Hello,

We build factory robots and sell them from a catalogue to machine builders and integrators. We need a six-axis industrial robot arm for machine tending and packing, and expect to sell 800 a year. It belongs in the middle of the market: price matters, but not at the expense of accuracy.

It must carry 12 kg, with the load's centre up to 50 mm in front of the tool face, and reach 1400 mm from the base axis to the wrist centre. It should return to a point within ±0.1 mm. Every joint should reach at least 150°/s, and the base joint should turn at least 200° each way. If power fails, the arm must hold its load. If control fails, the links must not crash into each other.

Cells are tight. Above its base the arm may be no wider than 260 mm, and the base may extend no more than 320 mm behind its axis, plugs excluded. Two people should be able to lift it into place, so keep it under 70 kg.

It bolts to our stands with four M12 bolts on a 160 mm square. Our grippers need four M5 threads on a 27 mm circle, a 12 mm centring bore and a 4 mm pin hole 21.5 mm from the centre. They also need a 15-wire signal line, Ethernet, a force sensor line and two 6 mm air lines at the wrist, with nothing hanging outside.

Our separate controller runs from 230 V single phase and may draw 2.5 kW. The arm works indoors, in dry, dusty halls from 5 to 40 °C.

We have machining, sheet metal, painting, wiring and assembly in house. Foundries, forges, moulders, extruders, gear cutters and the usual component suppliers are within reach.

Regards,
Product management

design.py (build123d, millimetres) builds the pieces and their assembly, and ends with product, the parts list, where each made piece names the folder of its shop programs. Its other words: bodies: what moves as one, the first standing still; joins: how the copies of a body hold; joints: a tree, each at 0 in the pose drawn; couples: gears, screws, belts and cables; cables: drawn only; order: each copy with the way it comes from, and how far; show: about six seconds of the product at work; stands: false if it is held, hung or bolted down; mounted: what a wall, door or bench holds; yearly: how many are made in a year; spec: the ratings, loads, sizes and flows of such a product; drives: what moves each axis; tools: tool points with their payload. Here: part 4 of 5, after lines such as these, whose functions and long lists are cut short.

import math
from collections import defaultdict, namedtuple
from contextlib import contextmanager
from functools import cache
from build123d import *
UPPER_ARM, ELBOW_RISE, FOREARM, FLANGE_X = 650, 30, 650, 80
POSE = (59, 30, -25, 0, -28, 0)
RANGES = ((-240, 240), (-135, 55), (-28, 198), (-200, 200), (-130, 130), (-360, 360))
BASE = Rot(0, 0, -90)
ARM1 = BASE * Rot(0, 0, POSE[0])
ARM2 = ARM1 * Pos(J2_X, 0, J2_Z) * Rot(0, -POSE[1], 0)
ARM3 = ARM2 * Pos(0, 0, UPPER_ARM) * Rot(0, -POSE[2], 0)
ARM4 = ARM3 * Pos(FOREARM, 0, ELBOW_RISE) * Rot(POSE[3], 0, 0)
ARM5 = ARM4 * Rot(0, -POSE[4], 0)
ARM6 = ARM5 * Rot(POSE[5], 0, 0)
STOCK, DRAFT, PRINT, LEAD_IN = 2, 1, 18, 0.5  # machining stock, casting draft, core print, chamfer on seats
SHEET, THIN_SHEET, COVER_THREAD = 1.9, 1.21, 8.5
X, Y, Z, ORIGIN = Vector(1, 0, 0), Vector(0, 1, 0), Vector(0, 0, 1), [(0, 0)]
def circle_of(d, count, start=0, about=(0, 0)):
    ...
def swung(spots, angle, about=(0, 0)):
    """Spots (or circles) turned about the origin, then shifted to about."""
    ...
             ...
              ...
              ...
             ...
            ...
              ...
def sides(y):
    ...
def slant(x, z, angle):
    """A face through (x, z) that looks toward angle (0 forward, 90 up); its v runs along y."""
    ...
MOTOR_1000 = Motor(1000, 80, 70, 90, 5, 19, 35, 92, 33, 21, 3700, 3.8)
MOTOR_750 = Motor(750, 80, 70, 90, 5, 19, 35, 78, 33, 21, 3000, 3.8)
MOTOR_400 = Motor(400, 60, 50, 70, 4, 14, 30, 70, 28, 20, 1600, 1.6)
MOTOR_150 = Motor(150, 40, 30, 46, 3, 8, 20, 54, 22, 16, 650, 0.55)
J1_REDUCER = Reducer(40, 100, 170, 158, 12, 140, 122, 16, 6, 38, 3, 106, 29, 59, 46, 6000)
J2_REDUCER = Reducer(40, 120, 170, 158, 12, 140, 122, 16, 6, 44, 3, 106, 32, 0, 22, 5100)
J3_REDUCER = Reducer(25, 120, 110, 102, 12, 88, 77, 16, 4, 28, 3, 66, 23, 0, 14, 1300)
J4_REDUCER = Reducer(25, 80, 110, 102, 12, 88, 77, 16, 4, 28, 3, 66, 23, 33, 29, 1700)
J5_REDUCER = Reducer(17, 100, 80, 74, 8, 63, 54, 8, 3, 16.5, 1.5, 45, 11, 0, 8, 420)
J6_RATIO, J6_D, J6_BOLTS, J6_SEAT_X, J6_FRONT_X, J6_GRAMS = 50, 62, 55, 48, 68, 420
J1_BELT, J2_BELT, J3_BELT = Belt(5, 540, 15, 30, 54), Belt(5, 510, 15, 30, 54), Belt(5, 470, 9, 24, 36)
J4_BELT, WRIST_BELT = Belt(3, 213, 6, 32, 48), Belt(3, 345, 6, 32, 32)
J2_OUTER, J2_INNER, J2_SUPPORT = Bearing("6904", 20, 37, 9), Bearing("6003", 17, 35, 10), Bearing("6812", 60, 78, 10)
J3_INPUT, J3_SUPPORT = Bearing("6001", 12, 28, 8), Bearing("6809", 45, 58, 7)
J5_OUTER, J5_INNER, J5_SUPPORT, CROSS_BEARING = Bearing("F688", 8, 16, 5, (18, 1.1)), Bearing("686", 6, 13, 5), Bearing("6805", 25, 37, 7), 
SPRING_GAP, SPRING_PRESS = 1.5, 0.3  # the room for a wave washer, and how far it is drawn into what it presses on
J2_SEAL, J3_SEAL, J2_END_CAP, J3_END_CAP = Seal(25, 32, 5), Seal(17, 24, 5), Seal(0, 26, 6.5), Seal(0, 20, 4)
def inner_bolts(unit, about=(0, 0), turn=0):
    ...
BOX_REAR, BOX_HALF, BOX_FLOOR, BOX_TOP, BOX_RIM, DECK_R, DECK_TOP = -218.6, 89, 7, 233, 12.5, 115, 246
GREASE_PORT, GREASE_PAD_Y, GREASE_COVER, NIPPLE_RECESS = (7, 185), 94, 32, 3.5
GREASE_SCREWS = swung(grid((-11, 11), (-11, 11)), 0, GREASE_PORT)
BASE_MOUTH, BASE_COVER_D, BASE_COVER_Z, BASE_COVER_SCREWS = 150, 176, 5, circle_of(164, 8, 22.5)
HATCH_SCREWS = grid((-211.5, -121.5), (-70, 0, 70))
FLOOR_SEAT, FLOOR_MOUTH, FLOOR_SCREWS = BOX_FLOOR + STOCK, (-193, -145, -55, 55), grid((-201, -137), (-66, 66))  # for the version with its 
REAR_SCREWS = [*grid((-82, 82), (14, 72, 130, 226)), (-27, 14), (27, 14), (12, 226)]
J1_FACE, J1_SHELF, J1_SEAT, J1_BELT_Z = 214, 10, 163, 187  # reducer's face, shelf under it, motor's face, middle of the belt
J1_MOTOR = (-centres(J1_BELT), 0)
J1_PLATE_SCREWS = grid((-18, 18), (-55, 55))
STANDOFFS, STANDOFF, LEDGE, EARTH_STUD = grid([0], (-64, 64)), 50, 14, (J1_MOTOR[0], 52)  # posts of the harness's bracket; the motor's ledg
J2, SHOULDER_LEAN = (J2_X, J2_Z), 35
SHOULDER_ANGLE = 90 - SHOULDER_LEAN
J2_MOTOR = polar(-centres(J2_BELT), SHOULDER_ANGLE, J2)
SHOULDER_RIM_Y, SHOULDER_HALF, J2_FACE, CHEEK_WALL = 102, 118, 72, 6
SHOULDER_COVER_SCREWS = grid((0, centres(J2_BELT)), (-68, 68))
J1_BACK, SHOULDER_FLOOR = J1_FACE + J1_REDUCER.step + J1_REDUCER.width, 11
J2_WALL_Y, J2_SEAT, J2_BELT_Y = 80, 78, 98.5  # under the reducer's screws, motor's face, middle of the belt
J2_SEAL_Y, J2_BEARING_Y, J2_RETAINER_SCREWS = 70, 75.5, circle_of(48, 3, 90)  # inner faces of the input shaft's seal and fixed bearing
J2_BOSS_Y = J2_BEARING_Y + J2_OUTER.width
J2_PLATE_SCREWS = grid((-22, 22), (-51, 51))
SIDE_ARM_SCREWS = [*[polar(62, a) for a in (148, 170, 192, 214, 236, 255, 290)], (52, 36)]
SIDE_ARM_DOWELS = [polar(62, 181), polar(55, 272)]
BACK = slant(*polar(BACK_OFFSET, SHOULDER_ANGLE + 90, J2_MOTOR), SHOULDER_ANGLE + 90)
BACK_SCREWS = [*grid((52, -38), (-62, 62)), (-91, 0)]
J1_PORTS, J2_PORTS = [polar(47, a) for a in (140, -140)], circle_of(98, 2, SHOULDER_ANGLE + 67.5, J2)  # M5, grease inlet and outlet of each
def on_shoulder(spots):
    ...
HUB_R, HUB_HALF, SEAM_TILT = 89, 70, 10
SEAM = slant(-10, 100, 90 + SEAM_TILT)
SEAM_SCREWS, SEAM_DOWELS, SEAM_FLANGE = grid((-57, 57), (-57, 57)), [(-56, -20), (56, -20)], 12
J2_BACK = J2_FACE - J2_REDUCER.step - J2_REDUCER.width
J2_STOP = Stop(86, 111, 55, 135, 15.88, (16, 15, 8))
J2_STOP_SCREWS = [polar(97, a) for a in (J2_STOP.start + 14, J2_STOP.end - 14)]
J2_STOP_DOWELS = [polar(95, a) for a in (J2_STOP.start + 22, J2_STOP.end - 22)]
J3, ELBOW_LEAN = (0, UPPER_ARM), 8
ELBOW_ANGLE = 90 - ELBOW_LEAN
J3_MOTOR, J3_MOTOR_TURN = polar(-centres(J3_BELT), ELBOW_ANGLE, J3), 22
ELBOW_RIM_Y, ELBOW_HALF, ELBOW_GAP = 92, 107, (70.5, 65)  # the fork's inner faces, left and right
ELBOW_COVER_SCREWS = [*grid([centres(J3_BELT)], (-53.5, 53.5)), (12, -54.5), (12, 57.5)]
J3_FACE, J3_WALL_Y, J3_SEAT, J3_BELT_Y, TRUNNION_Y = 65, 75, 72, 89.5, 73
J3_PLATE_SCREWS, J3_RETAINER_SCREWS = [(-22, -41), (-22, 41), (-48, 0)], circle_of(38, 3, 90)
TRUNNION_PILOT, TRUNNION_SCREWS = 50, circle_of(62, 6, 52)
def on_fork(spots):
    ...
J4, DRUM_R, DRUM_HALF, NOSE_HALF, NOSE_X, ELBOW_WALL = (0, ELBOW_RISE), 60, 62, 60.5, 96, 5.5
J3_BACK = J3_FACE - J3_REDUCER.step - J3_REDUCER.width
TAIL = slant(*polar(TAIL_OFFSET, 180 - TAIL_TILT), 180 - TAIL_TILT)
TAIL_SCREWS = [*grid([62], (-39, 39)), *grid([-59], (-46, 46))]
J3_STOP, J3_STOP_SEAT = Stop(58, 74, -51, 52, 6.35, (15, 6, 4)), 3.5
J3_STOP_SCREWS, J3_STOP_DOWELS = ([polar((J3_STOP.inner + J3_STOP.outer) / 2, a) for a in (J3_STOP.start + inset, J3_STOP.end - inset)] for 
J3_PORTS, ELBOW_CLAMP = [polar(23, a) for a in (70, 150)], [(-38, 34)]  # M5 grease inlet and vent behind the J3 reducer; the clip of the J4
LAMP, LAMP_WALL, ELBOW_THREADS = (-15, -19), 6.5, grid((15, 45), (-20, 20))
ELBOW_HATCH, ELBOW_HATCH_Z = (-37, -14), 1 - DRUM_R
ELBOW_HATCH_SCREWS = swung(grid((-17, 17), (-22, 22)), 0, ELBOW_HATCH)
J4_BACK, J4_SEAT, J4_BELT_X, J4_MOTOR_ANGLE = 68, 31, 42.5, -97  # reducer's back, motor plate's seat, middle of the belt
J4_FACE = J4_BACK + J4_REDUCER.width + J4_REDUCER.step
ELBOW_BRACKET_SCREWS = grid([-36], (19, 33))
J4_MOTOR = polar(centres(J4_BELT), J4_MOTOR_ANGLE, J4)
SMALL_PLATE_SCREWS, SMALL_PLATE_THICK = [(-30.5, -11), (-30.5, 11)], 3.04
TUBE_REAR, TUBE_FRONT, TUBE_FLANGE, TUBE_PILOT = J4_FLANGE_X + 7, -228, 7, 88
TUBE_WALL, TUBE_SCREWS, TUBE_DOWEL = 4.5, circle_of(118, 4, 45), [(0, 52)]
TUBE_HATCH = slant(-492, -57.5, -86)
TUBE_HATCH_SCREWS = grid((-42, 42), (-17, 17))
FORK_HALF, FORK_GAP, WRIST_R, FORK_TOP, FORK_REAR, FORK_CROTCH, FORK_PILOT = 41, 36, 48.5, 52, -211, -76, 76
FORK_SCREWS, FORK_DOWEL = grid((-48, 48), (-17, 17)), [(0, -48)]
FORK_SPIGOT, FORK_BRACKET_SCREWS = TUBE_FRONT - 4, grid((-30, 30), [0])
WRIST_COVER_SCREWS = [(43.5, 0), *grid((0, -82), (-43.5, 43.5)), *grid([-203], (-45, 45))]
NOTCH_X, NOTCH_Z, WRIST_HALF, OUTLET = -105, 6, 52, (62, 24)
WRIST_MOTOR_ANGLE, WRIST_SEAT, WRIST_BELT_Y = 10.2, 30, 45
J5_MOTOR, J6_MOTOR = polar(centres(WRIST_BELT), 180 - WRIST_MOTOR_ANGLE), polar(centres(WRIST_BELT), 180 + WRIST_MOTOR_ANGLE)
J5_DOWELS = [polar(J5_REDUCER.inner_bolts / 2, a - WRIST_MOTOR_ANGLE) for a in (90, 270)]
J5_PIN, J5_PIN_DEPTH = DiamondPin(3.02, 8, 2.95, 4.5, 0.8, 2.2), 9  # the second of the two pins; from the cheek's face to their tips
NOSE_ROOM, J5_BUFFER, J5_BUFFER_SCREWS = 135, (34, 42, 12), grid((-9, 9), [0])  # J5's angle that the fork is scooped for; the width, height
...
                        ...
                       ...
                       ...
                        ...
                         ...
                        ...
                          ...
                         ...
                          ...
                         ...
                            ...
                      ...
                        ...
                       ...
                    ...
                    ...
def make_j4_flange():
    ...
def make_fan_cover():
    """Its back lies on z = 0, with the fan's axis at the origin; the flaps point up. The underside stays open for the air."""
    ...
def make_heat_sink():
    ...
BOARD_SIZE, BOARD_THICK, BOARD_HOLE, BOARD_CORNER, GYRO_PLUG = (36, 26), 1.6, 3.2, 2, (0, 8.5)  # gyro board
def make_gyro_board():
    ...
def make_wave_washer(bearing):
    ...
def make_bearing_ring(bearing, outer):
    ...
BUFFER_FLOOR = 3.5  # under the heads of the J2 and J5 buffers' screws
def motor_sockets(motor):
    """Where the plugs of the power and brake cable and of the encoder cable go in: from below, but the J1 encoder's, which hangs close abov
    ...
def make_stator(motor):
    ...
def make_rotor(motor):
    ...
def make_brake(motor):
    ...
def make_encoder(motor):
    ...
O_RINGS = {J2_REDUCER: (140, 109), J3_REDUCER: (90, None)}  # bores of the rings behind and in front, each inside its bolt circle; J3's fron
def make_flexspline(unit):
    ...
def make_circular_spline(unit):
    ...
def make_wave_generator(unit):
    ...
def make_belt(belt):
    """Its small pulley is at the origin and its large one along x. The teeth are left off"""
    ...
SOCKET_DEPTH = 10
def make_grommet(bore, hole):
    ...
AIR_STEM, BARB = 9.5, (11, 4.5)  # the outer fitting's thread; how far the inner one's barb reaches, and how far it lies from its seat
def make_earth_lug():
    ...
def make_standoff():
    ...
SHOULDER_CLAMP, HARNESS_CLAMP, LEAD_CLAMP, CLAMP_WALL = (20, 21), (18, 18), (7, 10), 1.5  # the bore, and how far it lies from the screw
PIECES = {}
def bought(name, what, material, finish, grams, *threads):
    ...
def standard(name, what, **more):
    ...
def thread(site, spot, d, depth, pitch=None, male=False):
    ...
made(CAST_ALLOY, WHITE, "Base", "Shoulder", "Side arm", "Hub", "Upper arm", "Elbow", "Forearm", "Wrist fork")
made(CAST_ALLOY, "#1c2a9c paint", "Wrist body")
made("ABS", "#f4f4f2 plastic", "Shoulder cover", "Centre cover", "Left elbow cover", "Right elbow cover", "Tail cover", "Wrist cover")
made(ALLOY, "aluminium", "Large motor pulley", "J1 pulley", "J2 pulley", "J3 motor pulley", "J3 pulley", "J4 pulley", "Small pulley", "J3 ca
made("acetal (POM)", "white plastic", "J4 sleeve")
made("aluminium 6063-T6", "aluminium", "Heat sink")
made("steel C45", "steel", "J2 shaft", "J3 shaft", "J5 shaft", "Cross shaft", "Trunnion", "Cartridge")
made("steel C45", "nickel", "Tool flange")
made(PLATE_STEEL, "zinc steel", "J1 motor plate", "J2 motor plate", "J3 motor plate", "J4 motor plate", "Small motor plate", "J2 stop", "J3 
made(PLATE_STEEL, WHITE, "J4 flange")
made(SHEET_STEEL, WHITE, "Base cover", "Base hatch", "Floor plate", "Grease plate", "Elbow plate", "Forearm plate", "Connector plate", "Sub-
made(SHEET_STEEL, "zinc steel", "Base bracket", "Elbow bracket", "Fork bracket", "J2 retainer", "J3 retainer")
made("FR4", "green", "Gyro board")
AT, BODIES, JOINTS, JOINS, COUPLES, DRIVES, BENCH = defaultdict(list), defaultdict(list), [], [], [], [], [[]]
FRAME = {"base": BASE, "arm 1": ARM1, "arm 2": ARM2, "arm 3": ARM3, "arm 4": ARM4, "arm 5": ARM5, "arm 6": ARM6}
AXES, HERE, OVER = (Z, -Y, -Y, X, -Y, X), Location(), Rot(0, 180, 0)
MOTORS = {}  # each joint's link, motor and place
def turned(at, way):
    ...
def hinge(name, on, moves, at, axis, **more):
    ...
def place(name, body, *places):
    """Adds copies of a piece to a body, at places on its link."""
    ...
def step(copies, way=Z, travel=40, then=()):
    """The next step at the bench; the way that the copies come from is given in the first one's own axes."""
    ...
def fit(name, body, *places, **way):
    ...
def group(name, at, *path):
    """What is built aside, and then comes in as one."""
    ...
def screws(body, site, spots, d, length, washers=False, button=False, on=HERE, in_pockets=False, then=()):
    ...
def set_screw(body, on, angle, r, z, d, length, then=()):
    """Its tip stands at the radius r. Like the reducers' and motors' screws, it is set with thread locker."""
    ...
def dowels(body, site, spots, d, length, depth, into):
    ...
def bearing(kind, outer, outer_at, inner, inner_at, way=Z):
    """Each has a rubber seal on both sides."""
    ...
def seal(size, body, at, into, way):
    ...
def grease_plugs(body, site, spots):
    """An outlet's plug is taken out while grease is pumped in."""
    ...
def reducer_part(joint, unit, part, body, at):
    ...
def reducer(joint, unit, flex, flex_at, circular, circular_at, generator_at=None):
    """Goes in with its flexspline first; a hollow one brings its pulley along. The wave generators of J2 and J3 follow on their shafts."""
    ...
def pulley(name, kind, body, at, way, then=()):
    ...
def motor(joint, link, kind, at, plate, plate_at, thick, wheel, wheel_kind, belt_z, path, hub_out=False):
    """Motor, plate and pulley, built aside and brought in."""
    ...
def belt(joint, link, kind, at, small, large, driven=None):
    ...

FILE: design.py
def key(body, shaft_at, size, d, z):
    fit(bought(f"Key {size[0]}x{size[1]}", f"parallel key DIN 6885 A {size[0]}x{size[0]}x{size[1]}", "steel C45", "steel", size[0] ** 2 * size[1] / 140), body,
        shaft_at * radial(0, d / 2 - 0.6 * size[0]).at((z, 0)), travel=size[0] + 1)


def o_ring(body, at, bore, way):
    fit(standard(f"O-ring {bore}", f"ORING {bore}x{O_RING_CORD}", material="rubber NBR"), body, at, way=way, travel=60)


def floating_seat(kind, cap, body, into, y):
    """The end cap and the wave washer under an input shaft's inner bearing; y is the mouth of its seat."""
    floor = y - kind.width - SPRING_GAP
    seal(cap, body, right(-floor).at(), into, -Z)
    washer = bought(f"Wave washer {kind.outside}", f"wave spring washer {kind.outside - 7} x {kind.outside} x 0.5, three waves, 2 high when free", "spring steel", "blackened steel", 1)
    PIECES[washer]["flexible"] = True
    fit(washer, body, left(floor - SPRING_PRESS / 2).at(), travel=20)


def generator_unit(joint, unit, axis, face, key_size, key_at, kind, body, y):
    """Wave generator and inner bearing are pressed on their shaft at the bench, with its collar on the anvil, and slide into flexspline and seat as one."""
    link = f"{joint} input"
    with group(f"{joint} wave generator unit", FRAME[link], Y * 90):
        shaft, = fit(f"{joint} shaft", link, left(0).at(axis))
        key(link, left(0).at(axis), key_size, *key_at)
        JOINS.append([shaft, *step(reducer_part(joint, unit, "wave generator", link, left(face).at(axis)), -Z, 50), "press"])
        bearing(kind, body, left(y - kind.width).at(), link, left(y - kind.width).at(axis), -Z)


def grommet(bush, body, at):
    bore, hole = bush
    fit(bought(f"Grommet {hole}", f"{'split ' * (bore > 6)}rubber grommet, bore {bore}, for a {hole} mm hole in 2 mm sheet", "rubber EPDM", "black rubber", hole ** 2 / 300), body, at, travel=8)


def cable_clamp(size, body, at):
    fit(bought(f"Cable clamp {size[0]}", f"nylon P-clip, bore {size[0]}", "PA6", "black plastic", size[0] / 10), body, at)
    screws(body, top(2 * CLAMP_WALL), ORIGIN, 4, 8, on=at)


def cover(name, body, at, spots, length=10):
    fit(name, body, at, travel=50)
    screws(body, top(COVER_FLOOR), spots, 4, length, on=at)


def lid(name, body, at, spots, length=10, d=4, thick=SHEET, button=False):
    fit(name, body, at, travel=12)
    screws(body, top(thick), spots, d, length, button=button, on=at)


for k, (on, moves) in enumerate(zip(list(FRAME), list(FRAME)[1:])):
    hinge(f"J{k + 1}", on, moves, FRAME[on].inverse() * FRAME[moves], AXES[k], range=[end - POSE[k] for end in RANGES[k]])
for k, (on, at) in enumerate((("base", top(J1_FACE).at()), ("arm 1", left(J2_FACE).at(J2)), ("arm 2", left(J3_FACE).at(J3)), ("arm 3", front(J4_FACE).at(J4)),
                              ("arm 4", left(FORK_GAP).at()), ("arm 5", front(J6_SEAT_X).at()))):
    hinge(f"J{k + 1} input", on, f"J{k + 1} input", at, AXES[k])
# The cross shaft runs in the fork's cartridge, so the J6 motor must also turn with J5 to hold J6 still; here the shaft rides on arm 5
hinge("J6 cross shaft", "arm 5", "J6 cross shaft", right(FORK_GAP).at(), -Y)

# ---------------------------------------------------------------- J1
fit("Base", "base", HERE)
J1_UNIT, J1_MOTOR_AT, GREASE_ELBOW_AT = under(J1_FACE).at(), top(J1_SEAT).at(J1_MOTOR), top(J1_BACK + SHOULDER_FLOOR).at(J1_PORTS[0], 0, -90)
with group("shoulder", BASE, Z * 90):
    fit("Shoulder", "arm 1", HERE)
    JOINS.append([*fit("J1 sleeve", "arm 1", HERE, way=-Z), "Shoulder-1", "press"])
    reducer("J1", J1_REDUCER, "arm 1", J1_UNIT, "base", J1_UNIT, J1_UNIT)
    fit(bought("Grease elbow", "compression elbow fitting, M5 to 4 mm tube", "brass C360", "nickel", 3, thread(top(0), (0, 0), 5, 5, male=True)), "arm 1", GREASE_ELBOW_AT, travel=8)
    grease_plugs("arm 1", top(J1_BACK + SHOULDER_FLOOR), J1_PORTS[1:])
screws("base", under(J1_FACE - J1_SHELF), inner_bolts(J1_REDUCER), 6, 25)
pinion = motor("J1", "base", MOTOR_1000, J1_MOTOR_AT * Rot(0, 0, -90), "J1 motor plate", J1_MOTOR_AT, J1_PLATE.thick, "Large motor pulley", LARGE_MOTOR_PULLEY, J1_BELT_Z - J1_SEAT, (Z * 8, Y * -110))
belt("J1", "base", J1_BELT, top(J1_BELT_Z).at(J1_MOTOR), pinion, "J1 pulley-1")
screws("base", top(J1_PLATE.thick), J1_PLATE_SCREWS, 6, 16, washers=True, on=J1_MOTOR_AT)
BRACKET_Z, EARTH_AT = J1_FACE - J1_SHELF - STANDOFF, under(J1_SEAT - LEDGE).at(EARTH_STUD, 0, 180)
fit(bought("Standoff", f"hexagon standoff M4 x {STANDOFF}, male and female", "free-cutting steel 11SMnPb30", "zinc steel", 15, thread(top(0), (0, 0), 4, 6, male=True), thread(top(STANDOFF), (0, 0), 4, 9)),
    "base", *[under(J1_FACE - J1_SHELF).at(spot) for spot in STANDOFFS], travel=8)
lid("Base bracket", "base", under(BRACKET_Z).at(), STANDOFFS, 8)
grommet(LARGE_BUSH, "base", under(BRACKET_Z - SHEET).at())
fit(bought("Earth lug", "serrated ring terminal M4 for 2.5 mm2", "copper", "tin", 1), "base", EARTH_AT, travel=8)
screws("base", top(0.8), ORIGIN, 4, 8, on=EARTH_AT, then=[Z * 4, X * 90])

# ---------------------------------------------------------------- J2
J2_UNIT, J2_INPUT, J2_MOTOR_AT = left(J2_FACE).at(J2, 0, SHOULDER_ANGLE), left(0).at(J2), left(J2_SEAT).at(J2_MOTOR, 0, SHOULDER_ANGLE + 180)
seal(J2_SEAL, "arm 1", left(J2_SEAL_Y).at(J2), "Shoulder-1", Z)
with group("hub", ARM1, Y * -190):
    fit("Hub", "arm 2", HERE)
    floating_seat(J2_INNER, J2_END_CAP, "arm 2", "Hub-1", J2_BACK + 12)
    o_ring("arm 2", left(J2_BACK + 0.39 * O_RING_CORD).at(), O_RINGS[J2_REDUCER][0], Z)
    reducer("J2", J2_REDUCER, "arm 2", left(J2_FACE).at(), "arm 1", J2_UNIT)
    generator_unit("J2", J2_REDUCER, J2, J2_FACE, J2_KEY, J2_KEYS[0], J2_INNER, "arm 2", J2_BACK + 12)
    o_ring("arm 1", left(J2_FACE - 0.39 * O_RING_CORD).at(J2), O_RINGS[J2_REDUCER][1], Z)
    at = right(HUB_HALF - 2 - J2_SUPPORT.width)
    JOINS.append([bearing(J2_SUPPORT, "arm 2", at.at(), "arm 1", at.at(J2))[0], "Hub-1", "press"])
screws("arm 1", left(J2_WALL_Y), inner_bolts(J2_REDUCER, J2, SHOULDER_ANGLE), 6, 35, washers=True)
dowels("arm 1", right(J2_FACE), on_shoulder(SIDE_ARM_DOWELS), 6, 16, 8, "Shoulder-1")
fit("Side arm", "arm 1", HERE, way=-Y)
screws("arm 1", right(J2_WALL_Y), on_shoulder(SIDE_ARM_SCREWS), 6, 25, washers=True)

bearing(J2_OUTER, "arm 1", left(J2_BEARING_Y).at(J2), "J2 input", left(J2_BEARING_Y).at(J2))
lid("J2 retainer", "arm 1", left(J2_BOSS_Y).at(J2, 0, 180), J2_RETAINER_SCREWS, 8, 3, button=True)
grease_plugs("arm 1", left(J2_WALL_Y), J2_PORTS)
key("J2 input", J2_INPUT, J2_KEY, *J2_KEYS[1])
wheel = pulley("J2 pulley", J2_PULLEY, "J2 input", left(J2_BELT_Y).at(J2), Z)
at = left(J2_SEAT).at(J2_MOTOR, 0, SHOULDER_ANGLE)
pinion = motor("J2", "arm 1", MOTOR_750, J2_MOTOR_AT, "J2 motor plate", at, J2_PLATE.thick, "Large motor pulley", LARGE_MOTOR_PULLEY, J2_BELT_Y - J2_SEAT, [Z * 165])
belt("J2", "arm 1", J2_BELT, left(J2_BELT_Y).at(J2_MOTOR, 0, SHOULDER_ANGLE), pinion, wheel)
screws("arm 1", top(J2_PLATE.thick), J2_PLATE_SCREWS, 5, 14, washers=True, on=at)
STOP_TOP, BUFFER = HUB_HALF + J2_STOP.thick, "polyurethane buffer {} x {} x {}, 90 Shore A"
J2_STOP_AT = right(-STOP_TOP).at()
dowels("arm 2", left(HUB_HALF), J2_STOP_DOWELS, 8, 20, 10, "Hub-1")
with group("J2 stop with its buffers", ARM2, Y * 30):
    fit("J2 stop", "arm 2", J2_STOP_AT)
    ends, spot = stop_ends(J2_STOP)
    for end in ends:
        fit(bought("J2 buffer", BUFFER.format(*J2_STOP.buffer) + ", counterbored", "TPU", "black plastic", 2.3), "arm 2", J2_STOP_AT * end.at(spot), travel=10)
        screws("arm 2", end.up(BUFFER_FLOOR), [spot], 3, 8, button=True, on=J2_STOP_AT)
screws("arm 2", left(STOP_TOP), J2_STOP_SCREWS, 8, 30)
dowels("arm 2", SEAM, SEAM_DOWELS, 8, 16, 8, "Hub-1")
fit("Upper arm", "arm 2", HERE, way=SEAM.way)
screws("arm 2", SEAM.up(SEAM_FLANGE), SEAM_SCREWS, 10, 30, in_pockets=True)

# ---------------------------------------------------------------- J3, with the J4 drive in the elbow
J3_INPUT_AT, J3_MOTOR_AT = left(0).at(J3), left(J3_SEAT).at(J3_MOTOR, 0, J3_MOTOR_TURN)
J4_UNIT, J4_MOTOR_AT = front(J4_FACE).at(J4), front(J4_SEAT - SMALL_PLATE_THICK).at(J4_MOTOR, 0, J4_MOTOR_ANGLE + 90)
LAMP_AT, LAMP_THREAD, LEAD_CLAMP_AT = top(ELBOW_RISE + NOSE_HALF - 0.5).at(LAMP), 12, left(ELBOW_WALL + 1 - DRUM_HALF).at(*ELBOW_CLAMP)


def panel_part(name, body, at, d, wall, *then, nut=("Lock nut", "brass C360", "nickel")):
    """A socket or lamp in a wall, with its nut behind."""
    fit(name, body, at, travel=20)
    fit(bought(f"{nut[0]} M{d}", f"{nut[0].lower()} M{d}x1", *nut[1:], d / 3, thread(top(4), (0, 0), d, 4, 1)), body, at * Pos(0, 0, -wall - 4), way=-Z, travel=20, then=then)


with group("elbow", ARM3, X * 170):
    fit("Elbow", "arm 3", HERE)
    cable_clamp(LEAD_CLAMP, "arm 3", LEAD_CLAMP_AT)
    floating_seat(J3_INPUT, J3_END_CAP, "arm 3", "Elbow-1", J3_BACK + 7)
    grease_plugs("arm 3", right(7 - J3_BACK), J3_PORTS)
    o_ring("arm 3", left(J3_BACK + 0.39 * O_RING_CORD).at(), O_RINGS[J3_REDUCER][0], Z)
    reducer("J3", J3_REDUCER, "arm 3", left(J3_FACE).at(), "arm 2", left(J3_FACE).at(J3))
    at = right(DRUM_HALF - 1 - J3_SUPPORT.width)
    JOINS.append([bearing(J3_SUPPORT, "arm 3", at.at(), "arm 2", at.at(J3))[0], "Elbow-1", "press"])
    dowels("arm 3", left(DRUM_HALF), J3_STOP_DOWELS, 8, 14, 8, "Elbow-1")
    at, (ends, spot) = left(DRUM_HALF).at(turn=J3_STOP.start + J3_STOP.end), stop_ends(J3_STOP)
    fit("J3 stop", "arm 3", at)
    screws("arm 3", left(DRUM_HALF + J3_STOP_SEAT), J3_STOP_SCREWS, 5, 12, button=True)
    for end in ends:
        JOINS.append([*fit(bought("J3 buffer", BUFFER.format(*J3_STOP.buffer), "TPU", "black plastic", 0.4), "arm 3", at * end.at(spot), travel=10), "J3 stop-1", "glue"])
    reducer("J4", J4_REDUCER, "arm 3", J4_UNIT, "arm 4", front(J4_FACE - FOREARM).at(), J4_UNIT)
    lamp = bought("Lamp", "panel lamp M12x1, 24 V 0.5 W", "PC", "#f0541e plastic", 6, thread(top(0), (0, 0), LAMP_THREAD, 16, 1, True))
    panel_part(lamp, "arm 3", LAMP_AT, LAMP_THREAD, LAMP_WALL, X * -80, nut=("Plastic nut", "PA6", "black plastic"))
    pinion = motor("J4", "arm 3", MOTOR_150, J4_MOTOR_AT, "J4 motor plate", J4_MOTOR_AT, SMALL_PLATE_THICK, "Small pulley", SMALL_PULLEY, J4_BELT_X - J4_SEAT + SMALL_PLATE_THICK, [Z * -130])
    belt("J4", "arm 3", J4_BELT, front(J4_BELT_X).at(J4_MOTOR, 0, J4_MOTOR_ANGLE + 180), pinion, "J4 pulley-1")
    screws("arm 3", under(0), SMALL_PLATE_SCREWS, 4, 12, washers=True, on=J4_MOTOR_AT)
    fit("Elbow bracket", "arm 3", front(J4_SEAT - SHEET).at(), way=-Z, travel=100)
    screws("arm 3", rear(J4_SEAT - SHEET), ELBOW_BRACKET_SCREWS, 4, 8)
    grommet(SMALL_BUSH, "arm 3", rear(J4_SEAT - SHEET).at(J4))
generator_unit("J3", J3_REDUCER, J3, J3_FACE, J3_KEY, J3_KEYS[0], J3_INPUT, "arm 3", J3_BACK + 7)
with group("J3 bearing cap", ARM2, Y * 50):
    fit("J3 cap", "arm 2", J3_INPUT_AT)
    seal(J3_SEAL, "arm 2", left(CAP_START).at(J3), "J3 cap-1", -Z)
    o_ring("arm 2", left(sum(CAP_GROOVE[1:]) / 2).at(J3), CAP_O_RING, -Z)
screws("arm 2", left(CAP_TOP), inner_bolts(J3_REDUCER, J3), 4, 25)
bearing(J3_INPUT, "arm 2", left(J3_BEARING_Y).at(J3), "J3 input", left(J3_BEARING_Y).at(J3))
lid("J3 retainer", "arm 2", left(CAP_TOP).at(J3), J3_RETAINER_SCREWS, 8, 3, button=True)
fit("Trunnion", "arm 2", right(0).at(J3))
screws("arm 2", right(TRUNNION_TOP), swung(TRUNNION_SCREWS, 0, J3), 4, 12)
key("J3 input", J3_INPUT_AT, J3_KEY, *J3_KEYS[1])
wheel = pulley("J3 pulley", J3_PULLEY, "J3 input", left(J3_BELT_Y).at(J3), Z)
at = left(J3_SEAT).at(J3_MOTOR, 0, ELBOW_ANGLE)
pinion = motor("J3", "arm 2", MOTOR_400, J3_MOTOR_AT, "J3 motor plate", at, J3_PLATE.thick, "J3 motor pulley", J3_MOTOR_PULLEY, J3_BELT_Y - J3_SEAT, [Z * 145])
belt("J3", "arm 2", J3_BELT, left(J3_BELT_Y).at(J3_MOTOR, 0, ELBOW_ANGLE), pinion, wheel)
screws("arm 2", top(J3_PLATE.thick), J3_PLATE_SCREWS, 4, 20, washers=True, on=at)

# ---------------------------------------------------------------- forearm
with group("forearm flange", ARM4, X * 80):
    fit("J4 flange", "arm 4", front(0).at())
    JOINS.append([*fit("J4 sleeve", "arm 4", front(0).at(), travel=80), "J4 flange-1", "press"])
screws("arm 4", front(J4_FLANGE_FRONT), inner_bolts(J4_REDUCER), 4, 20)
dowels("arm 4", front(TUBE_REAR), TUBE_DOWEL, 4, 10, 5.5, "J4 flange-1")
fit("Forearm", "arm 4", HERE, way=X)
screws("arm 4", front(TUBE_REAR + TUBE_FLANGE), TUBE_SCREWS, 6, 14, in_pockets=True)
dowels("arm 4", front(TUBE_FRONT), FORK_DOWEL, 4, 10, 5, "Forearm-1")
with group("fork", ARM4, X * 40):
    fit("Wrist fork", "arm 4", HERE)
    JOINS.append([bearing(J5_OUTER, "arm 4", left(FORK_GAP).at(), "J5 input", left(FORK_GAP).at(), -Z)[0], "Wrist fork-1", "press"])
    fit(bought("J5 buffer", BUFFER.format(*J5_BUFFER) + ", with two counterbores", "TPU", "black plastic", 19), "arm 4", front(FORK_CROTCH).at())
    screws("arm 4", front(FORK_CROTCH + BUFFER_FLOOR), J5_BUFFER_SCREWS, 4, 10, button=True)
    lid("Fork bracket", "arm 4", rear(FORK_SPIGOT).at(), FORK_BRACKET_SCREWS, 8, 3)
    grommet(SMALL_BUSH, "arm 4", rear(FORK_SPIGOT - SHEET).at())
screws("arm 4", front(FORK_REAR), FORK_SCREWS, 6, 30)
screws("arm 4", top(AIR_SEATS[0]), HOOD_SCREWS, 4, 6, button=True)
for spot in AIR_PORTS:  # the outer fitting's stem goes through the roof into the inner one; its thread sealant isn't drawn
    fit(bought("Air elbow", "push-in swivel elbow for 6 mm tube, long M6 stem, 1 MPa", "PBT-GF30", "#d8d8d8 plastic", 7, thread(top(0), (0, 0), 6, AIR_STEM, male=True)), "arm 4", top(AIR_SEATS[0]).at(spot), travel=12)
    fit(bought("Air barb", "barbed elbow for 6 x 4 tube, female M6, 1 MPa", "brass C360", "nickel", 3, thread(under(0), (0, 0), 6, 6.5)), "arm 4", under(AIR_SEATS[1]).at(spot, 0, 180), travel=7, then=[Y * spot[1]])

# ---------------------------------------------------------------- J5 and J6
WRIST_AXIS, CROSS_AT, J5_INPUT = front(0).at(), right(0).at(turn=4.5 * 360 / MITRE_TEETH), left(0).at()
J6_UNIT = f"strain wave reducer, cup type with input shaft and crossed-roller bearing, size 17, {J6_RATIO}:1"
MITRE = bought("Mitre gear", f"mitre gear, module 1, {MITRE_TEETH} teeth, hardened, bore 8", "steel C45", "steel", 14, *[thread(radial(angle, 8), (MITRE_SCREW_Z, 0), 4, 4) for angle in MITRE_SCREW_ANGLES])


def mitre_gear(body, at, way):
    """The teeth's thrust presses the gear on its shim, and the shim on a shoulder."""
    shim = bought("Shim", "shim ring 8 x 10, chosen from 0.1 to 0.5 in steps of 0.05", "stainless spring steel 301", "steel", 0.06)
    for name, z in ((MITRE, 0), (shim, MITRE_BACK - SHIM[2]))[::way]:
        fit(name, body, at * Pos(0, 0, z), way=Z * way, travel=45)
    for angle in MITRE_SCREW_ANGLES:
        set_screw(body, at, angle, 4 - FLAT_DEPTH, MITRE_SCREW_Z, 4, 4)


with group("wrist", ARM4, X * 110):
    fit("Wrist body", "arm 5", HERE)
    with group("J6 drive", ARM5, X * 75):
        step(place(bought("J6 housing", J6_UNIT, "alloy steel 42CrMo4", "blackened steel", 0.55 * J6_GRAMS), "arm 5", WRIST_AXIS)
             + place(bought("J6 flexspline", J6_UNIT, "alloy steel 42CrMo4", "steel", 0.27 * J6_GRAMS, *[thread(top(J6_FACE), spot, 4, 8.5) for spot in TOOL_SCREWS]), "arm 6", WRIST_AXIS)
             + place(bought("J6 wave generator", J6_UNIT, "alloy steel 42CrMo4", "steel", 0.18 * J6_GRAMS), "J6 input", WRIST_AXIS))
        mitre_gear("J6 input", WRIST_AXIS, -1)
    screws("arm 5", front(J6_FRONT_X), circle_of(J6_BOLTS, 6, 30), 3, 25)
    with group("tool flange", ARM6, X * 40):  # the dowels are pressed in with the tool face on the anvil, and slide into the reducer
        fit("Tool flange", "arm 6", WRIST_AXIS)
        dowels("arm 6", rear(J6_FACE), TOOL_DOWELS, 3, 8, 4.5, "Tool flange-1")
    screws("arm 6", front(TOOL_SCREW_SEAT), TOOL_SCREWS, 4, 16)
    at = left(J5_BOSS_Y - J5_INNER.width).at()
    bearing(J5_INNER, "arm 5", at, "J5 input", at)
    at = left(FORK_GAP).at()
    reducer("J5", J5_REDUCER, "arm 5", at, "arm 4", left(FORK_GAP).at(turn=-WRIST_MOTOR_ANGLE), at)
    at = right(BODY_HALF - 0.3 - J5_SUPPORT.width).at()
    bearing(J5_SUPPORT, "arm 5", at, "arm 4", at)
    grease_plugs("arm 5", under(2 - WRIST_R), WRIST_PLUGS)
COUPLES += [{"follows": "J6 input", "drive": "J6", "ratio": -J6_RATIO, "between": ["J6 wave generator-1", "J6 flexspline-1"], "unit": True},
            {"follows": "J6 cross shaft", "drive": "J6 input", "ratio": -1, "between": ["Mitre gear-2", "Mitre gear-1"]}]
dowels("arm 4", left(FORK_HALF), J5_DOWELS[:1], 3, 8, J5_PIN_DEPTH, "Wrist fork-1")
bought("Diamond pin", f"diamond locating pin, hardened and ground, {J5_PIN.length} long, press shank 3 s6, head {J5_PIN.head}", "bearing steel 100Cr6", "steel", 0.35)
# Its lands stand across the line to the round dowel, so it clocks the reducer and takes up the scatter of the holes' distance
JOINS.append([*fit("Diamond pin", "arm 4", left(FORK_HALF).at(J5_DOWELS[1], -J5_PIN_DEPTH, 90 - WRIST_MOTOR_ANGLE), travel=J5_PIN.length + 2), "Wrist fork-1", "press"])
screws("arm 4", left(FORK_HALF), inner_bolts(J5_REDUCER, turn=-WRIST_MOTOR_ANGLE), 3, 12)
with group("J5 input shaft", ARM4, Y * 35):
    fit("J5 shaft", "J5 input", J5_INPUT)
    wheels = [pulley("Small pulley", SMALL_PULLEY, "J5 input", J5_INPUT * Pos(0, 0, WRIST_BELT_Y) * OVER, -Z)]
screws("J5 input", right(J5_INNER.width - J5_BOSS_Y), ORIGIN, 3, 6, washers=True)  # through the right cheek's bore
CARTRIDGE_AT = right(0).at(turn=WRIST_MOTOR_ANGLE)
with group("cross shaft cartridge", ARM4, Y * -45):
    fit("Cartridge", "arm 4", CARTRIDGE_AT)
    bearing(CROSS_BEARING, "arm 4", right(MITRE_BACK).at(), "J6 cross shaft", right(MITRE_BACK).at(), -Z)
    bearing(CROSS_BEARING, "arm 4", right(FORK_HALF - CROSS_BEARING.width).at(), "J6 cross shaft", right(FORK_HALF - CROSS_BEARING.width).at())
    with group("cross shaft", ARM4, Y * 45):
        fit("Cross shaft", "J6 cross shaft", CROSS_AT)
        mitre_gear("J6 cross shaft", CROSS_AT, 1)
    wheels.append(pulley("Small pulley", SMALL_PULLEY, "J6 cross shaft", CROSS_AT * Pos(0, 0, WRIST_BELT_Y) * OVER, -Z, [X * -15]))
screws("arm 4", top(CARTRIDGE_TOP), CARTRIDGE_SCREWS, 3, 8, on=CARTRIDGE_AT)
for joint, side, spot, wheel, angle, driven in zip(("J5", "J6"), sides(WRIST_SEAT), (J5_MOTOR, J6_MOTOR), wheels, (-WRIST_MOTOR_ANGLE, WRIST_MOTOR_ANGLE), (None, "J6 cross shaft")):
    pinion = motor(joint, "arm 4", MOTOR_150, side.at(spot), "Small motor plate", side.at(spot), SMALL_PLATE_THICK, "Small pulley", SMALL_PULLEY, WRIST_BELT_Y - WRIST_SEAT, [Z * 110], hub_out=True)
    belt(joint, "arm 4", WRIST_BELT, side.at(spot, WRIST_BELT_Y - WRIST_SEAT, angle), pinion, wheel, driven)
    screws("arm 4", top(SMALL_PLATE_THICK), SMALL_PLATE_SCREWS, 4, 12, washers=True, on=side.at(spot))

# ---------------------------------------------------------------- sensors, clamps and outlets
SPACER, GYROS = (3.2, 6, SPACER_HEIGHT), []
for link, site, spots, clamp, angle in (("arm 1", right(J2_WALL_Y + 2), SIDE_ARM_GYRO, SIDE_ARM_CLAMP, SHOULDER_ANGLE), ("arm 2", right(TRUNNION_Y + 2), FORK_GYRO, FORK_CLAMP, ELBOW_ANGLE)):
    fit(bought("Spacer", "spacer sleeve 3.2 x 6 x 5", "brass C360", "nickel", 0.9), link, *[site.at(spot) for spot in spots])
    GYROS.append((link, site.at([(a + b) / 2 for a, b in zip(*spots)], SPACER_HEIGHT, angle)))
    lid("Gyro board", *GYROS[-1], GYRO_HOLES, 12, 3, BOARD_THICK)
    cable_clamp(SHOULDER_CLAMP if link == "arm 1" else HARNESS_CLAMP, link, site.at(clamp[0], 0, angle))
OUTLET_AT = slant(NOTCH_X - drawn(OUTLET[0] - WRIST_HALF), OUTLET[0] - FORK_HALF, DRAFT).at((0, -OUTLET[1]), 0, 90)
D_SUB = bought("D-sub socket", "D-sub feed-through, 15 pins, female, shell size E, with dust cap and a keyed plug behind", "PBT-GF30", "black plastic", 9)
JACK_POST = bought("Jack post", "D-sub jack post, 4-40 UNC inside, stud M3 x 6", "brass C360", "nickel", 1, thread(top(0), (0, 0), 3, 6, male=True))
for side, outlet in zip(sides(FORK_HALF), (D_SUB, bought("Data outlet", "Ethernet and force sensor outlet on a D-sub E flange, with dust cap and keyed plugs behind", "PBT-GF30", "black plastic", 10))):
    with group(f"cover with {outlet}", ARM4 * side.at(), Z * 50):
        fit("Wrist cover", "arm 4", side.at())
        fit(outlet, "arm 4", side.at() * OUTLET_AT, travel=10)
        fit("D-sub mount", "arm 4", side.at() * OUTLET_AT * under(-WRIST_COVER_WALL - drawn(WRIST_COVER_WALL)).at(), travel=8, then=[Y * 35])
        fit(JACK_POST, "arm 4", *[side.at() * OUTLET_AT * top(1).at(spot) for spot in OUTLET_SPOTS], travel=7)
    screws("arm 4", top(WRIST_COVER_FLOOR), WRIST_COVER_SCREWS, 4, 10, on=side.at())

# ---------------------------------------------------------------- the connector plate
PANEL, SUB_PANEL, FAN_BACK = rear(BOX_REAR - SHEET), rear(BOX_REAR - 2 * SHEET), BOX_REAR - SHEET - SINK_HEIGHT - FAN_THICK - THIN_SHEET


def socket(name, site, spots):
    d, height, what = SOCKETS[name]
    for spot in spots:
        panel_part(bought(name, what, "brass C360", "nickel", d * height / 10, thread(top(0), (0, 0), d, SOCKET_DEPTH, 1, True)), "base", site.at(spot), d, SHEET)


with group("rear panel", BASE, X * -40):
    fit("Connector plate", "base", PANEL.flipped().at())
    JOINS += [[nut, "Connector plate-1", "press"] for nut in fit(standard("Clinch nut M4", "CLINCH M4"), "base", *[front(BOX_REAR).at(spot) for spot in SUB_PLATE_SCREWS], travel=5)]
    fit("Heat sink", "base", PANEL.at(FAN))
    fit("Heat block", "base", front(BOX_REAR).at(FAN))
    screws("base", front(BOX_REAR + HEAT_BLOCK.thick), swung(SINK_SCREWS, 0, FAN), 4, 20, button=True)
    fit(bought("Thermal pad", "self-adhesive thermal gap pad {} x {} x {}, 5 W/mK".format(*GAP_PAD), "silicone", "grey rubber", 38), "base", front(BOX_REAR + HEAT_BLOCK.thick).at(FAN))
    JOINS.append(["Thermal pad-1", "Heat block-1", "glue"])
    grommet(FAN_BUSH, "base", PANEL.at(GROMMET))
    socket("Ethernet socket", PANEL, DATA_SOCKETS[:1])
    socket("Sensor socket", PANEL, DATA_SOCKETS[1:])
    socket("Air bulkhead", PANEL, AIR_SOCKETS)
    fit(D_SUB, "base", PANEL.at(D_SUBS[0]), travel=10)
    fit(bought("Brake connector", "D-sub connector, 9 pins, male, shell size E, with screwed cap", "PBT-GF30", "steel", 9), "base", PANEL.at(D_SUBS[1]), travel=10)  # the user's 15-pin male plug cannot enter it
    fit("D-sub mount", "base", *[front(BOX_REAR).at(spot) for spot in D_SUBS], travel=10)
    fit(JACK_POST, "base", *[PANEL.at(spot, 1) for spot in D_SUB_SCREWS], travel=7)
screws("base", PANEL, REAR_SCREWS, 4, 10)
with group("sub-panel", BASE, X * -20):
    fit("Sub-plate", "base", SUB_PANEL.flipped().at())
    socket("Power socket", SUB_PANEL, [POWER_SOCKET])
    socket("Signal socket", SUB_PANEL, [SIGNAL_SOCKET])
screws("base", SUB_PANEL, SUB_PLATE_SCREWS, 4, 10)
fit(bought("Fan", "fan 80 x 80 x 25, 24 V 2 W", "PBT-GF30", "black plastic", 80), "base", PANEL.at(FAN, SINK_HEIGHT))
fit("Fan cover", "base", front(FAN_BACK).at(FAN), way=-Z, travel=70)
screws("base", rear(FAN_BACK), swung(FAN_SCREWS, 0, FAN), 4, 35, washers=True)

# ---------------------------------------------------------------- covers
for side in sides(SHOULDER_RIM_Y):
    cover("Shoulder cover", "arm 1", side.at(J2_MOTOR, 0, SHOULDER_ANGLE), SHOULDER_COVER_SCREWS)
cover("Centre cover", "arm 1", BACK.at(), BACK_SCREWS)
cover("Left elbow cover", "arm 2", left(ELBOW_RIM_Y).at(J3_MOTOR, 0, ELBOW_ANGLE), [(u, -v) for u, v in ELBOW_COVER_SCREWS])
cover("Right elbow cover", "arm 2", right(ELBOW_RIM_Y).at(J3_MOTOR, 0, ELBOW_ANGLE), ELBOW_COVER_SCREWS)
cover("Tail cover", "arm 3", TAIL.at(), TAIL_SCREWS)
lid("Elbow plate", "arm 3", under(ELBOW_HATCH_Z).at(ELBOW_HATCH), swung(ELBOW_HATCH_SCREWS, 0, [-v for v in ELBOW_HATCH]), 8, button=True)
lid("Forearm plate", "arm 4", TUBE_HATCH.at(), TUBE_HATCH_SCREWS, button=True)
lid("Base hatch", "base", top(BOX_TOP).at(), HATCH_SCREWS)
NIPPLE_AT = right(GREASE_PAD_Y - NIPPLE_RECESS).at(GREASE_PORT)
fit(bought("Grease nipple", "flush grease nipple M6 with a compression fitting for 4 mm tube", "brass C360", "nickel", 3, thread(top(0), (0, 0), 6, 7, male=True)), "base", NIPPLE_AT, travel=16)
lid("Grease plate", "base", right(GREASE_PAD_Y).at(), GREASE_SCREWS, 8, 3, THIN_SHEET, button=True)
fit("Floor plate", "base", top(FLOOR_SEAT - SHEET).at(), way=-Z, travel=12)
screws("base", under(FLOOR_SEAT - SHEET), FLOOR_SCREWS, 4, 8, button=True)
lid("Base cover", "base", under(BASE_COVER_Z).at(), BASE_COVER_SCREWS, button=True)

# ================================================================ harness
HARNESS = []


def behind_shoulder(*points):
    """Points of arm 1, given along its cheek, across it and in y."""
    return [("arm 1", Vector(x, y, z)) for x, z, y in on_shoulder(points)]


def behind_fork(*points):
    return [("arm 2", Vector(x, y, z)) for x, z, y in on_fork(points)]


def on(link, *points, at=HERE):
    return [(link, (at * Pos(point)).position) for point in points]


LEGS = {  # the middle of the bundle, from the rear box to the wrist fork; it crosses J1 to J4 near their axes and twists there
    "J2": on("base", (-160, 60, 113), (-112, 51, 124), (-65, 24, 116), (-18, 5, 119), (0, 0, 142), (0, 0, 160)) + on("arm 1", (0, 0, 215), (0, -1, 260))
    + behind_shoulder((-52, -31, -15), (-40, -35, -38), (-31.5, -31.5, -60)),
    "shoulder": behind_shoulder((-22, -24, -87), (8, -7, -97), (42, 11, -95)),
    "shoulder clamp": behind_shoulder((74, 17, -93.6)),
    "J3": behind_shoulder((112, 11, -94), (140, 2, -86), (148.5, 0, -62))
    + on("arm 2", (0, -38, 4), (-4, -23, 24), (-8, -20, 55), (-12, -20, 100), (-18, -10, 180), (-20, -5, 260), (-22, -20, 370)),
    "fork": on("arm 2", (-25, -38, 425), (-27, -60, 456), (-26, -83, 485)) + behind_fork((40, 12, -86.5)),
    "fork clamp": behind_fork((78, 16, -85.6)),
    "J4": behind_fork((122, 10, -91), (154, 1.5, -81)) + on("arm 3", (-2, -54, 2)),
    "wrist": on("arm 3", (-9, -33, 15), (-5, -12, 26), (14, -1.5, 30), (38, 0, 30)) + on("arm 4", (-575, 0, 0), (-535, 0, 0), (-400, 0, 0), (-260, 0, 0), (-232, 0, 0), (-212, 0, 0))}
LAYS = {"J2": 0, "shoulder": 0, "shoulder clamp": 0, "J3": 1, "fork": 1, "fork clamp": 1, "J4": 1, "wrist": 2}  # the bundle closes up where lines have left it, so that each clamp grips


def heading(points, k):
    """The way of a line of points at its k-th."""
    near = points[max(k - 1, 0):k + 2]
    return sum(((b - a).normalized() for a, b in zip(near, near[1:])), Vector()).normalized()


def cable(d, finish, start, lanes, leg, end, part=slice(None)):
    """From its start it runs in its lane of each lay of the bundle to the end of a leg (or along a part of that way), and from there to its own end."""
    trunk = [point for points in LEGS.values() for point in points]
    lays = [LAYS[name] for name, points in LEGS.items() for _ in points]
    middle, side, run = [(FRAME[link] * Pos(point)).position for link, point in trunk], turned(BASE, Y), []
    for k in range(trunk.index(LEGS[leg][-1]) + 1 if leg else 0):
        way, lane = heading(middle, k), lanes[lays[k]]
        side = (side - way * side.dot(way)).normalized()
        run.append((trunk[k][0], middle[k] + side * lane[0] + way.cross(side) * lane[1]))
    first, last = ([(link, (FRAME[link] * Pos(point)).position) for link, point in lead] for lead in (on("base", *start), end))
    links, points = zip(*first, *run[part], *last)
    HARNESS.append({"d": d, "finish": finish, "through": [[link, list(points[k]), list(heading(points, k))] for k, link in enumerate(links)]})


def plug(joint, encoder, straight):
    link, kind, at = MOTORS[joint]
    u, v, z = motor_sockets(kind)[encoder]
    if kind is MOTOR_1000 and encoder:
        return on(link, (u - straight, v - 8, z + 6), (u, v - 8, z + 6), at=at)
    return on(link, (u, v, z - straight), (u, v, z), at=at)


def through_elbow_clamp(across, up):
    """A lead's way from the J3 trunnion through its clip in the elbow."""
    return on("arm 3", (-9, -41, 10), (-21, -43, 20)) + on("arm 3", *[(x, LEAD_CLAMP[1] + across, LEAD_CLAMP[0] / 2 + CLAMP_WALL + up) for x in (5, -5)], at=LEAD_CLAMP_AT)


INSIDE, SUB_INSIDE, D_SUB_INSIDE = BOX_REAR - SHEET + SOCKET_DEPTH, BOX_REAR - 2 * SHEET + SOCKET_DEPTH, BOX_REAR - SHEET + 6
FROM_POWER = [(SUB_INSIDE, POWER_SOCKET[0] + 3, POWER_SOCKET[1]), (-195, 51, 107)]
FROM_SIGNAL = [(SUB_INSIDE, SIGNAL_SOCKET[0] + 2, SIGNAL_SOCKET[1]), (-197, 50, 75), (-180, 56, 96)]
POWER, SIGNAL = "black rubber", "grey rubber"
cable(6, POWER, FROM_POWER + [(-145, 49, 72), (-106, 18, 50), (-103, -10, 24), (-121, -27, 25)], None, None, plug("J1", 0, 10))
cable(3, SIGNAL, FROM_SIGNAL[:2] + [(-175, 58, 58), (-160, 62, 36), (-148, 56, 31.4)], None, None, plug("J1", 1, 15))
# The leads of J2, J3 and J4 pass a clamp on their motor's own link before they turn back to their plugs
cable(6, POWER, FROM_POWER, [(-0.2, 7.1)], "shoulder clamp", behind_shoulder((90, 15, -87), (109, 22, -90), (111, 42, -97), (92, 52, -98), (56, 49, -90), (-11, 40, -94), (-29, 32, -78)) + plug("J2", 0, 42))
cable(3, SIGNAL, FROM_SIGNAL, [(-8.5, 1.4)], "shoulder clamp", behind_shoulder((90, 27, -84), (98, 39, -86), (83, 49, -101), (48, 38, -93), (31, 30, -80)) + plug("J2", 1, 12))
cable(5, POWER, FROM_POWER, [(-3.4, -5.9), (-4.5, -4.7)], "fork clamp", behind_fork((102, 16, -92), (106, 35, -92), (94, 46, -96), (50, 33, -96), (22, 10, -100), (4, -24, -92), (-8, -32, -66)) + plug("J3", 0, 15))
cable(3, SIGNAL, FROM_SIGNAL, [(3.9, 0.4), (3, 1.2)], "fork clamp", behind_fork((100, 17, -86), (104, 29, -81), (90, 40, -81), (40, 38, -82), (0, 30, -80), (-24, 16, -66)) + plug("J3", 1, 7))
cable(4, POWER, FROM_POWER, [(6.4, -5), (5.6, -4.2)], "J4", through_elbow_clamp(-1.5, 0) + on("arm 3", (-54, -40, 31), (-67, -18, 42), (-72, 9, 14)) + plug("J4", 0, 12))
cable(3, SIGNAL, FROM_SIGNAL, [(8, 1.1), (7.4, 1.3)], "J4", through_elbow_clamp(2, 0) + on("arm 3", (-64, -43, 17), (-77, -29, 18), (-78, -20, 9)) + plug("J4", 1, 8))
for joint, at, power_lanes, encoder_lanes in (("J5", HERE, [(-5.3, 2.9), (-3, 2.7), (-0.8, -0.1)], [(3.9, -7.4), (2.4, -1.7), (2.7, 0)]),
                                              ("J6", Rot(180, 0, 0), [(1, 2.2), (5.5, 4.3), (5.1, 2.7)], [(6.3, -1.5), (5.2, -0.8), (5.6, -0.9)])):
    cable(4, POWER, FROM_POWER, power_lanes, "wrist", on("arm 4", (-188, -14, -2), (-166, -43, 1), (-146, -58, -4), (-116, -59, 1), at=at) + plug(joint, 0, 9))
    cable(3, SIGNAL, FROM_SIGNAL, encoder_lanes, "wrist", on("arm 4", (-183, -31, 9), (-173, -42, 11), (-162, -63, 11), (-143, -68, 8), at=at) + plug(joint, 1, 3))
for (link, at), lanes, leg in zip(GYROS, ([(9, -1.5)], [(-2.1, 3.3), (-3, 7.9)]), ("shoulder", "fork")):
    cable(2.5, SIGNAL, FROM_SIGNAL, lanes, leg, on(link, (-20, GYRO_PLUG[1] + 10, 13), (-8, GYRO_PLUG[1] + 2, 16), (*GYRO_PLUG, 7), (*GYRO_PLUG, BOARD_THICK), at=at))
cable(2, SIGNAL, FROM_SIGNAL, [(-8, 4.3), (-7, 3.8)], "J4", through_elbow_clamp(0.7, -2.3) + on("arm 3", (-77, -48, 32), (-40, -30, 48)) + on("arm 3", (-5, -2, -36), (0, 0, -26), (0, 0, -16), at=LAMP_AT))
for finish, y in (("red rubber", GROMMET[0] + 0.7), (POWER, GROMMET[0] - 0.7)):  # the fan's two wires
    z = GROMMET[1]
    cable(1.3, finish, FROM_SIGNAL[:2] + [(-193, y + 81, 85), (-202, y + 77, 94), (-207.5, y + 62, 112), (-210, 10, z + y - GROMMET[0]), (-207, -20, z + y - GROMMET[0]),
                                          (-214, y, z), (-228, y, z), (-254, y, z + 1), (-263, y, z - 4), (-264.5, y, FAN[1] + FAN_SIDE / 2)], None, None, [])
cable(3, SIGNAL, [(D_SUB_INSIDE, *D_SUBS[1]), (-210, 53, 184), (-203.5, 59, 172), (-204, 60, 150), (-203, 70, 125), (-202, 66, 95), (-202, 52, 78), (SUB_INSIDE, SIGNAL_SOCKET[0], SIGNAL_SOCKET[1] + 5)], None, None, [])
LEFT_OUTLET, RIGHT_OUTLET = (side.at() * OUTLET_AT for side in sides(FORK_HALF))
cable(5, SIGNAL, [(D_SUB_INSIDE, *D_SUBS[0]), (-205, 54, 202), (-197, 60, 188), (-203, 66, 169), (-203.5, 68, 149), (-194, 67, 122)], [(-6.8, -2.2), (-6.5, -0.1), (-5.2, 1)], "wrist",
      on("arm 4", (-185, 1, 18), (-161, 43, 19), (-148, 59, 23.5)) + on("arm 4", (0, 0, -20), (0, 0, -6), at=LEFT_OUTLET))
for d, start, lanes, u in ((4.5, [(INSIDE, *DATA_SOCKETS[0]), (-202.5, 50, 146), (-195, 52, 137), (-184, 55, 122)], [(-2.5, -0.2), (-1.3, -1.2), (-3.4, -3.4)], 4),
                           (3, [(INSIDE, *DATA_SOCKETS[1]), (-203, -35, 185), (-202, -14, 183), (-205, 35, 179), (-209, 67, 161), (-200, 72, 135), (-174, 67, 118)], [(-4.6, 6.3), (-4.8, 5.8), (-4, 4.8)], -4)):
    cable(d, "blue rubber", start, lanes, "wrist", on("arm 4", (-187, -14, u - 12), (-170, -43, u - 20), (-148, -59, u - 24)) + on("arm 4", (u, 0, -20), (u, 0, -6), at=RIGHT_OUTLET))
for (y, z), lanes, (x, port) in zip(AIR_SOCKETS, ([(1.6, -3.5), (0.9, -5.9), (1.7, -4.4)], [(5.3, 4.7), (0.8, 5.9), (0.5, 4.7)]), AIR_PORTS):
    sign = math.copysign(1, port)
    cable(6, "#7fb2e5 plastic", [(INSIDE, y, z), (-198, y + 3, z + 3), (-186, y / 2 + 36, 56), (-181, 63, 88)], lanes, "wrist",
          on("arm 4", (-187, sign * 14, 16), (-181, sign * 27, 32), (x - BARB[0] - 10, port, AIR_SEATS[1] - BARB[1] - 0.5), (x - BARB[0], port, AIR_SEATS[1] - BARB[1])))
cable(4, "white plastic", [(NIPPLE_AT * Pos(0, 0, -reach)).position for reach in (14, 19)] + [(10, -55, 174), (27, -50, 152), (23, -32, 119), (4, -14, 124)], [(0.5, -8.4)], "J2",  # the J1 reducer's grease tube
      on("arm 1", (-7, -2, 279), (-18, -3, 286), (-30, -2, 282)) + on("arm 1", (22, 0, 6), (10, 0, 4), at=GREASE_ELBOW_AT), slice(4, 8))
cable(3, "#8fb000 rubber", [(SUB_INSIDE, POWER_SOCKET[0] - 3, POWER_SOCKET[1] + 4), (-202, 42.5, 114), (-193, 44, 126), (-189, 48, 141), (EARTH_AT * Pos(15, 0, 2.1)).position], None, None, [])  # the earth wire

if __name__ == "__main__":
    assembly = Compound(children=[
        *[at * make_base() for at in AT["Base"]],  # Base
        *[at * make_shoulder() for at in AT["Shoulder"]],  # Shoulder
        *[at * make_side_arm() for at in AT["Side arm"]],  # Side arm
        *[at * make_hub() for at in AT["Hub"]],  # Hub
        *[at * make_upper_arm() for at in AT["Upper arm"]],  # Upper arm
        *[at * make_elbow() for at in AT["Elbow"]],  # Elbow
        *[at * make_forearm() for at in AT["Forearm"]],  # Forearm
        *[at * make_wrist_fork() for at in AT["Wrist fork"]],  # Wrist fork
        *[at * make_wrist_body() for at in AT["Wrist body"]],  # Wrist body
        *[at * make_shoulder_cover() for at in AT["Shoulder cover"]],  # Shoulder cover
        *[at * make_centre_cover() for at in AT["Centre cover"]],  # Centre cover
        *[at * make_left_elbow_cover() for at in AT["Left elbow cover"]],  # Left elbow cover
        *[at * make_right_elbow_cover() for at in AT["Right elbow cover"]],  # Right elbow cover
        *[at * make_tail_cover() for at in AT["Tail cover"]],  # Tail cover
        *[at * make_wrist_cover() for at in AT["Wrist cover"]],  # Wrist cover
        *[at * make_large_motor_pulley() for at in AT["Large motor pulley"]],  # Large motor pulley
        *[at * make_j1_pulley() for at in AT["J1 pulley"]],  # J1 pulley
        *[at * make_j2_pulley() for at in AT["J2 pulley"]],  # J2 pulley
        *[at * make_j3_motor_pulley() for at in AT["J3 motor pulley"]],  # J3 motor pulley
        *[at * make_j3_pulley() for at in AT["J3 pulley"]],  # J3 pulley
        *[at * make_j4_pulley() for at in AT["J4 pulley"]],  # J4 pulley
        *[at * make_small_pulley() for at in AT["Small pulley"]],  # Small pulley
        *[at * make_j3_cap() for at in AT["J3 cap"]],  # J3 cap
        *[at * make_j1_sleeve() for at in AT["J1 sleeve"]],  # J1 sleeve
        *[at * make_j4_sleeve() for at in AT["J4 sleeve"]],  # J4 sleeve
        *[at * make_heat_block() for at in AT["Heat block"]],  # Heat block
        *[at * make_d_sub_mount() for at in AT["D-sub mount"]],  # D-sub mount
        *[at * make_heat_sink() for at in AT["Heat sink"]],  # Heat sink
        *[at * make_j2_shaft() for at in AT["J2 shaft"]],  # J2 shaft
        *[at * make_j3_shaft() for at in AT["J3 shaft"]],  # J3 shaft
        *[at * make_j5_shaft() for at in AT["J5 shaft"]],  # J5 shaft
        *[at * make_cross_shaft() for at in AT["Cross shaft"]],  # Cross shaft
        *[at * make_trunnion() for at in AT["Trunnion"]],  # Trunnion
        *[at * make_cartridge() for at in AT["Cartridge"]],  # Cartridge
        *[at * make_tool_flange() for at in AT["Tool flange"]],  # Tool flange
        *[at * make_j1_motor_plate() for at in AT["J1 motor plate"]],  # J1 motor plate
        *[at * make_j2_motor_plate() for at in AT["J2 motor plate"]],  # J2 motor plate
        *[at * make_j3_motor_plate() for at in AT["J3 motor plate"]],  # J3 motor plate
        *[at * make_small_motor_plate() for at in AT["Small motor plate"]],  # Small motor plate
        *[at * make_j4_motor_plate() for at in AT["J4 motor plate"]],  # J4 motor plate
        *[at * make_j2_retainer() for at in AT["J2 retainer"]],  # J2 retainer
        *[at * make_j3_retainer() for at in AT["J3 retainer"]],  # J3 retainer
        *[at * make_j2_stop() for at in AT["J2 stop"]],  # J2 stop
        *[at * make_j3_stop() for at in AT["J3 stop"]],  # J3 stop
        *[at * make_j4_flange() for at in AT["J4 flange"]],  # J4 flange
        *[at * make_base_cover() for at in AT["Base cover"]],  # Base cover
        *[at * make_base_hatch() for at in AT["Base hatch"]],  # Base hatch
        *[at * make_floor_plate() for at in AT["Floor plate"]],  # Floor plate
        *[at * make_grease_plate() for at in AT["Grease plate"]],  # Grease plate
        *[at * make_elbow_plate() for at in AT["Elbow plate"]],  # Elbow plate
        *[at * make_forearm_plate() for at in AT["Forearm plate"]],  # Forearm plate
        *[at * make_connector_plate() for at in AT["Connector plate"]],  # Connector plate
        *[at * make_sub_plate() for at in AT["Sub-plate"]],  # Sub-plate
        *[at * make_fan_cover() for at in AT["Fan cover"]],  # Fan cover
        *[at * make_base_bracket() for at in AT["Base bracket"]],  # Base bracket
        *[at * make_elbow_bracket() for at in AT["Elbow bracket"]],  # Elbow bracket
        *[at * make_fork_bracket() for at in AT["Fork bracket"]],  # Fork bracket
        *[at * make_gyro_board() for at in AT["Gyro board"]],  # Gyro board
        *[at * make_flexspline(J1_REDUCER) for at in AT["J1 flexspline"]],  # J1 flexspline
        *[at * make_circular_spline(J1_REDUCER) for at in AT["J1 circular spline"]],  # J1 circular spline
        *[at * make_wave_generator(J1_REDUCER) for at in AT["J1 wave generator"]],  # J1 wave generator
        *[at * make_stator(MOTOR_1000) for at in AT["J1 motor stator"]],  # J1 motor stator
        *[at * make_rotor(MOTOR_1000) for at in AT["J1 motor rotor"]],  # J1 motor rotor
        *[at * make_brake(MOTOR_1000) for at in AT["J1 motor brake"]],  # J1 motor brake
        *[at * make_encoder(MOTOR_1000) for at in AT["J1 motor encoder"]],  # J1 motor encoder
        *[at * make_belt(J1_BELT) for at in AT["Belt 540"]],  # Belt 540
        *[at * make_standoff() for at in AT["Standoff"]],  # Standoff
        *[at * make_grommet(*LARGE_BUSH) for at in AT["Grommet 34"]],  # Grommet 34
        *[at * make_earth_lug() for at in AT["Earth lug"]],  # Earth lug
        *[at * make_bearing_ring(J2_OUTER, outer=True) for at in AT["Bearing 6904 outer ring"]],  # Bearing 6904 outer ring
        *[at * make_bearing_ring(J2_OUTER, outer=False) for at in AT["Bearing 6904 inner ring"]],  # Bearing 6904 inner ring
        *[at * make_wave_washer(J2_INNER) for at in AT["Wave washer 35"]],  # Wave washer 35
        *[at * make_bearing_ring(J2_INNER, outer=True) for at in AT["Bearing 6003 outer ring"]],  # Bearing 6003 outer ring
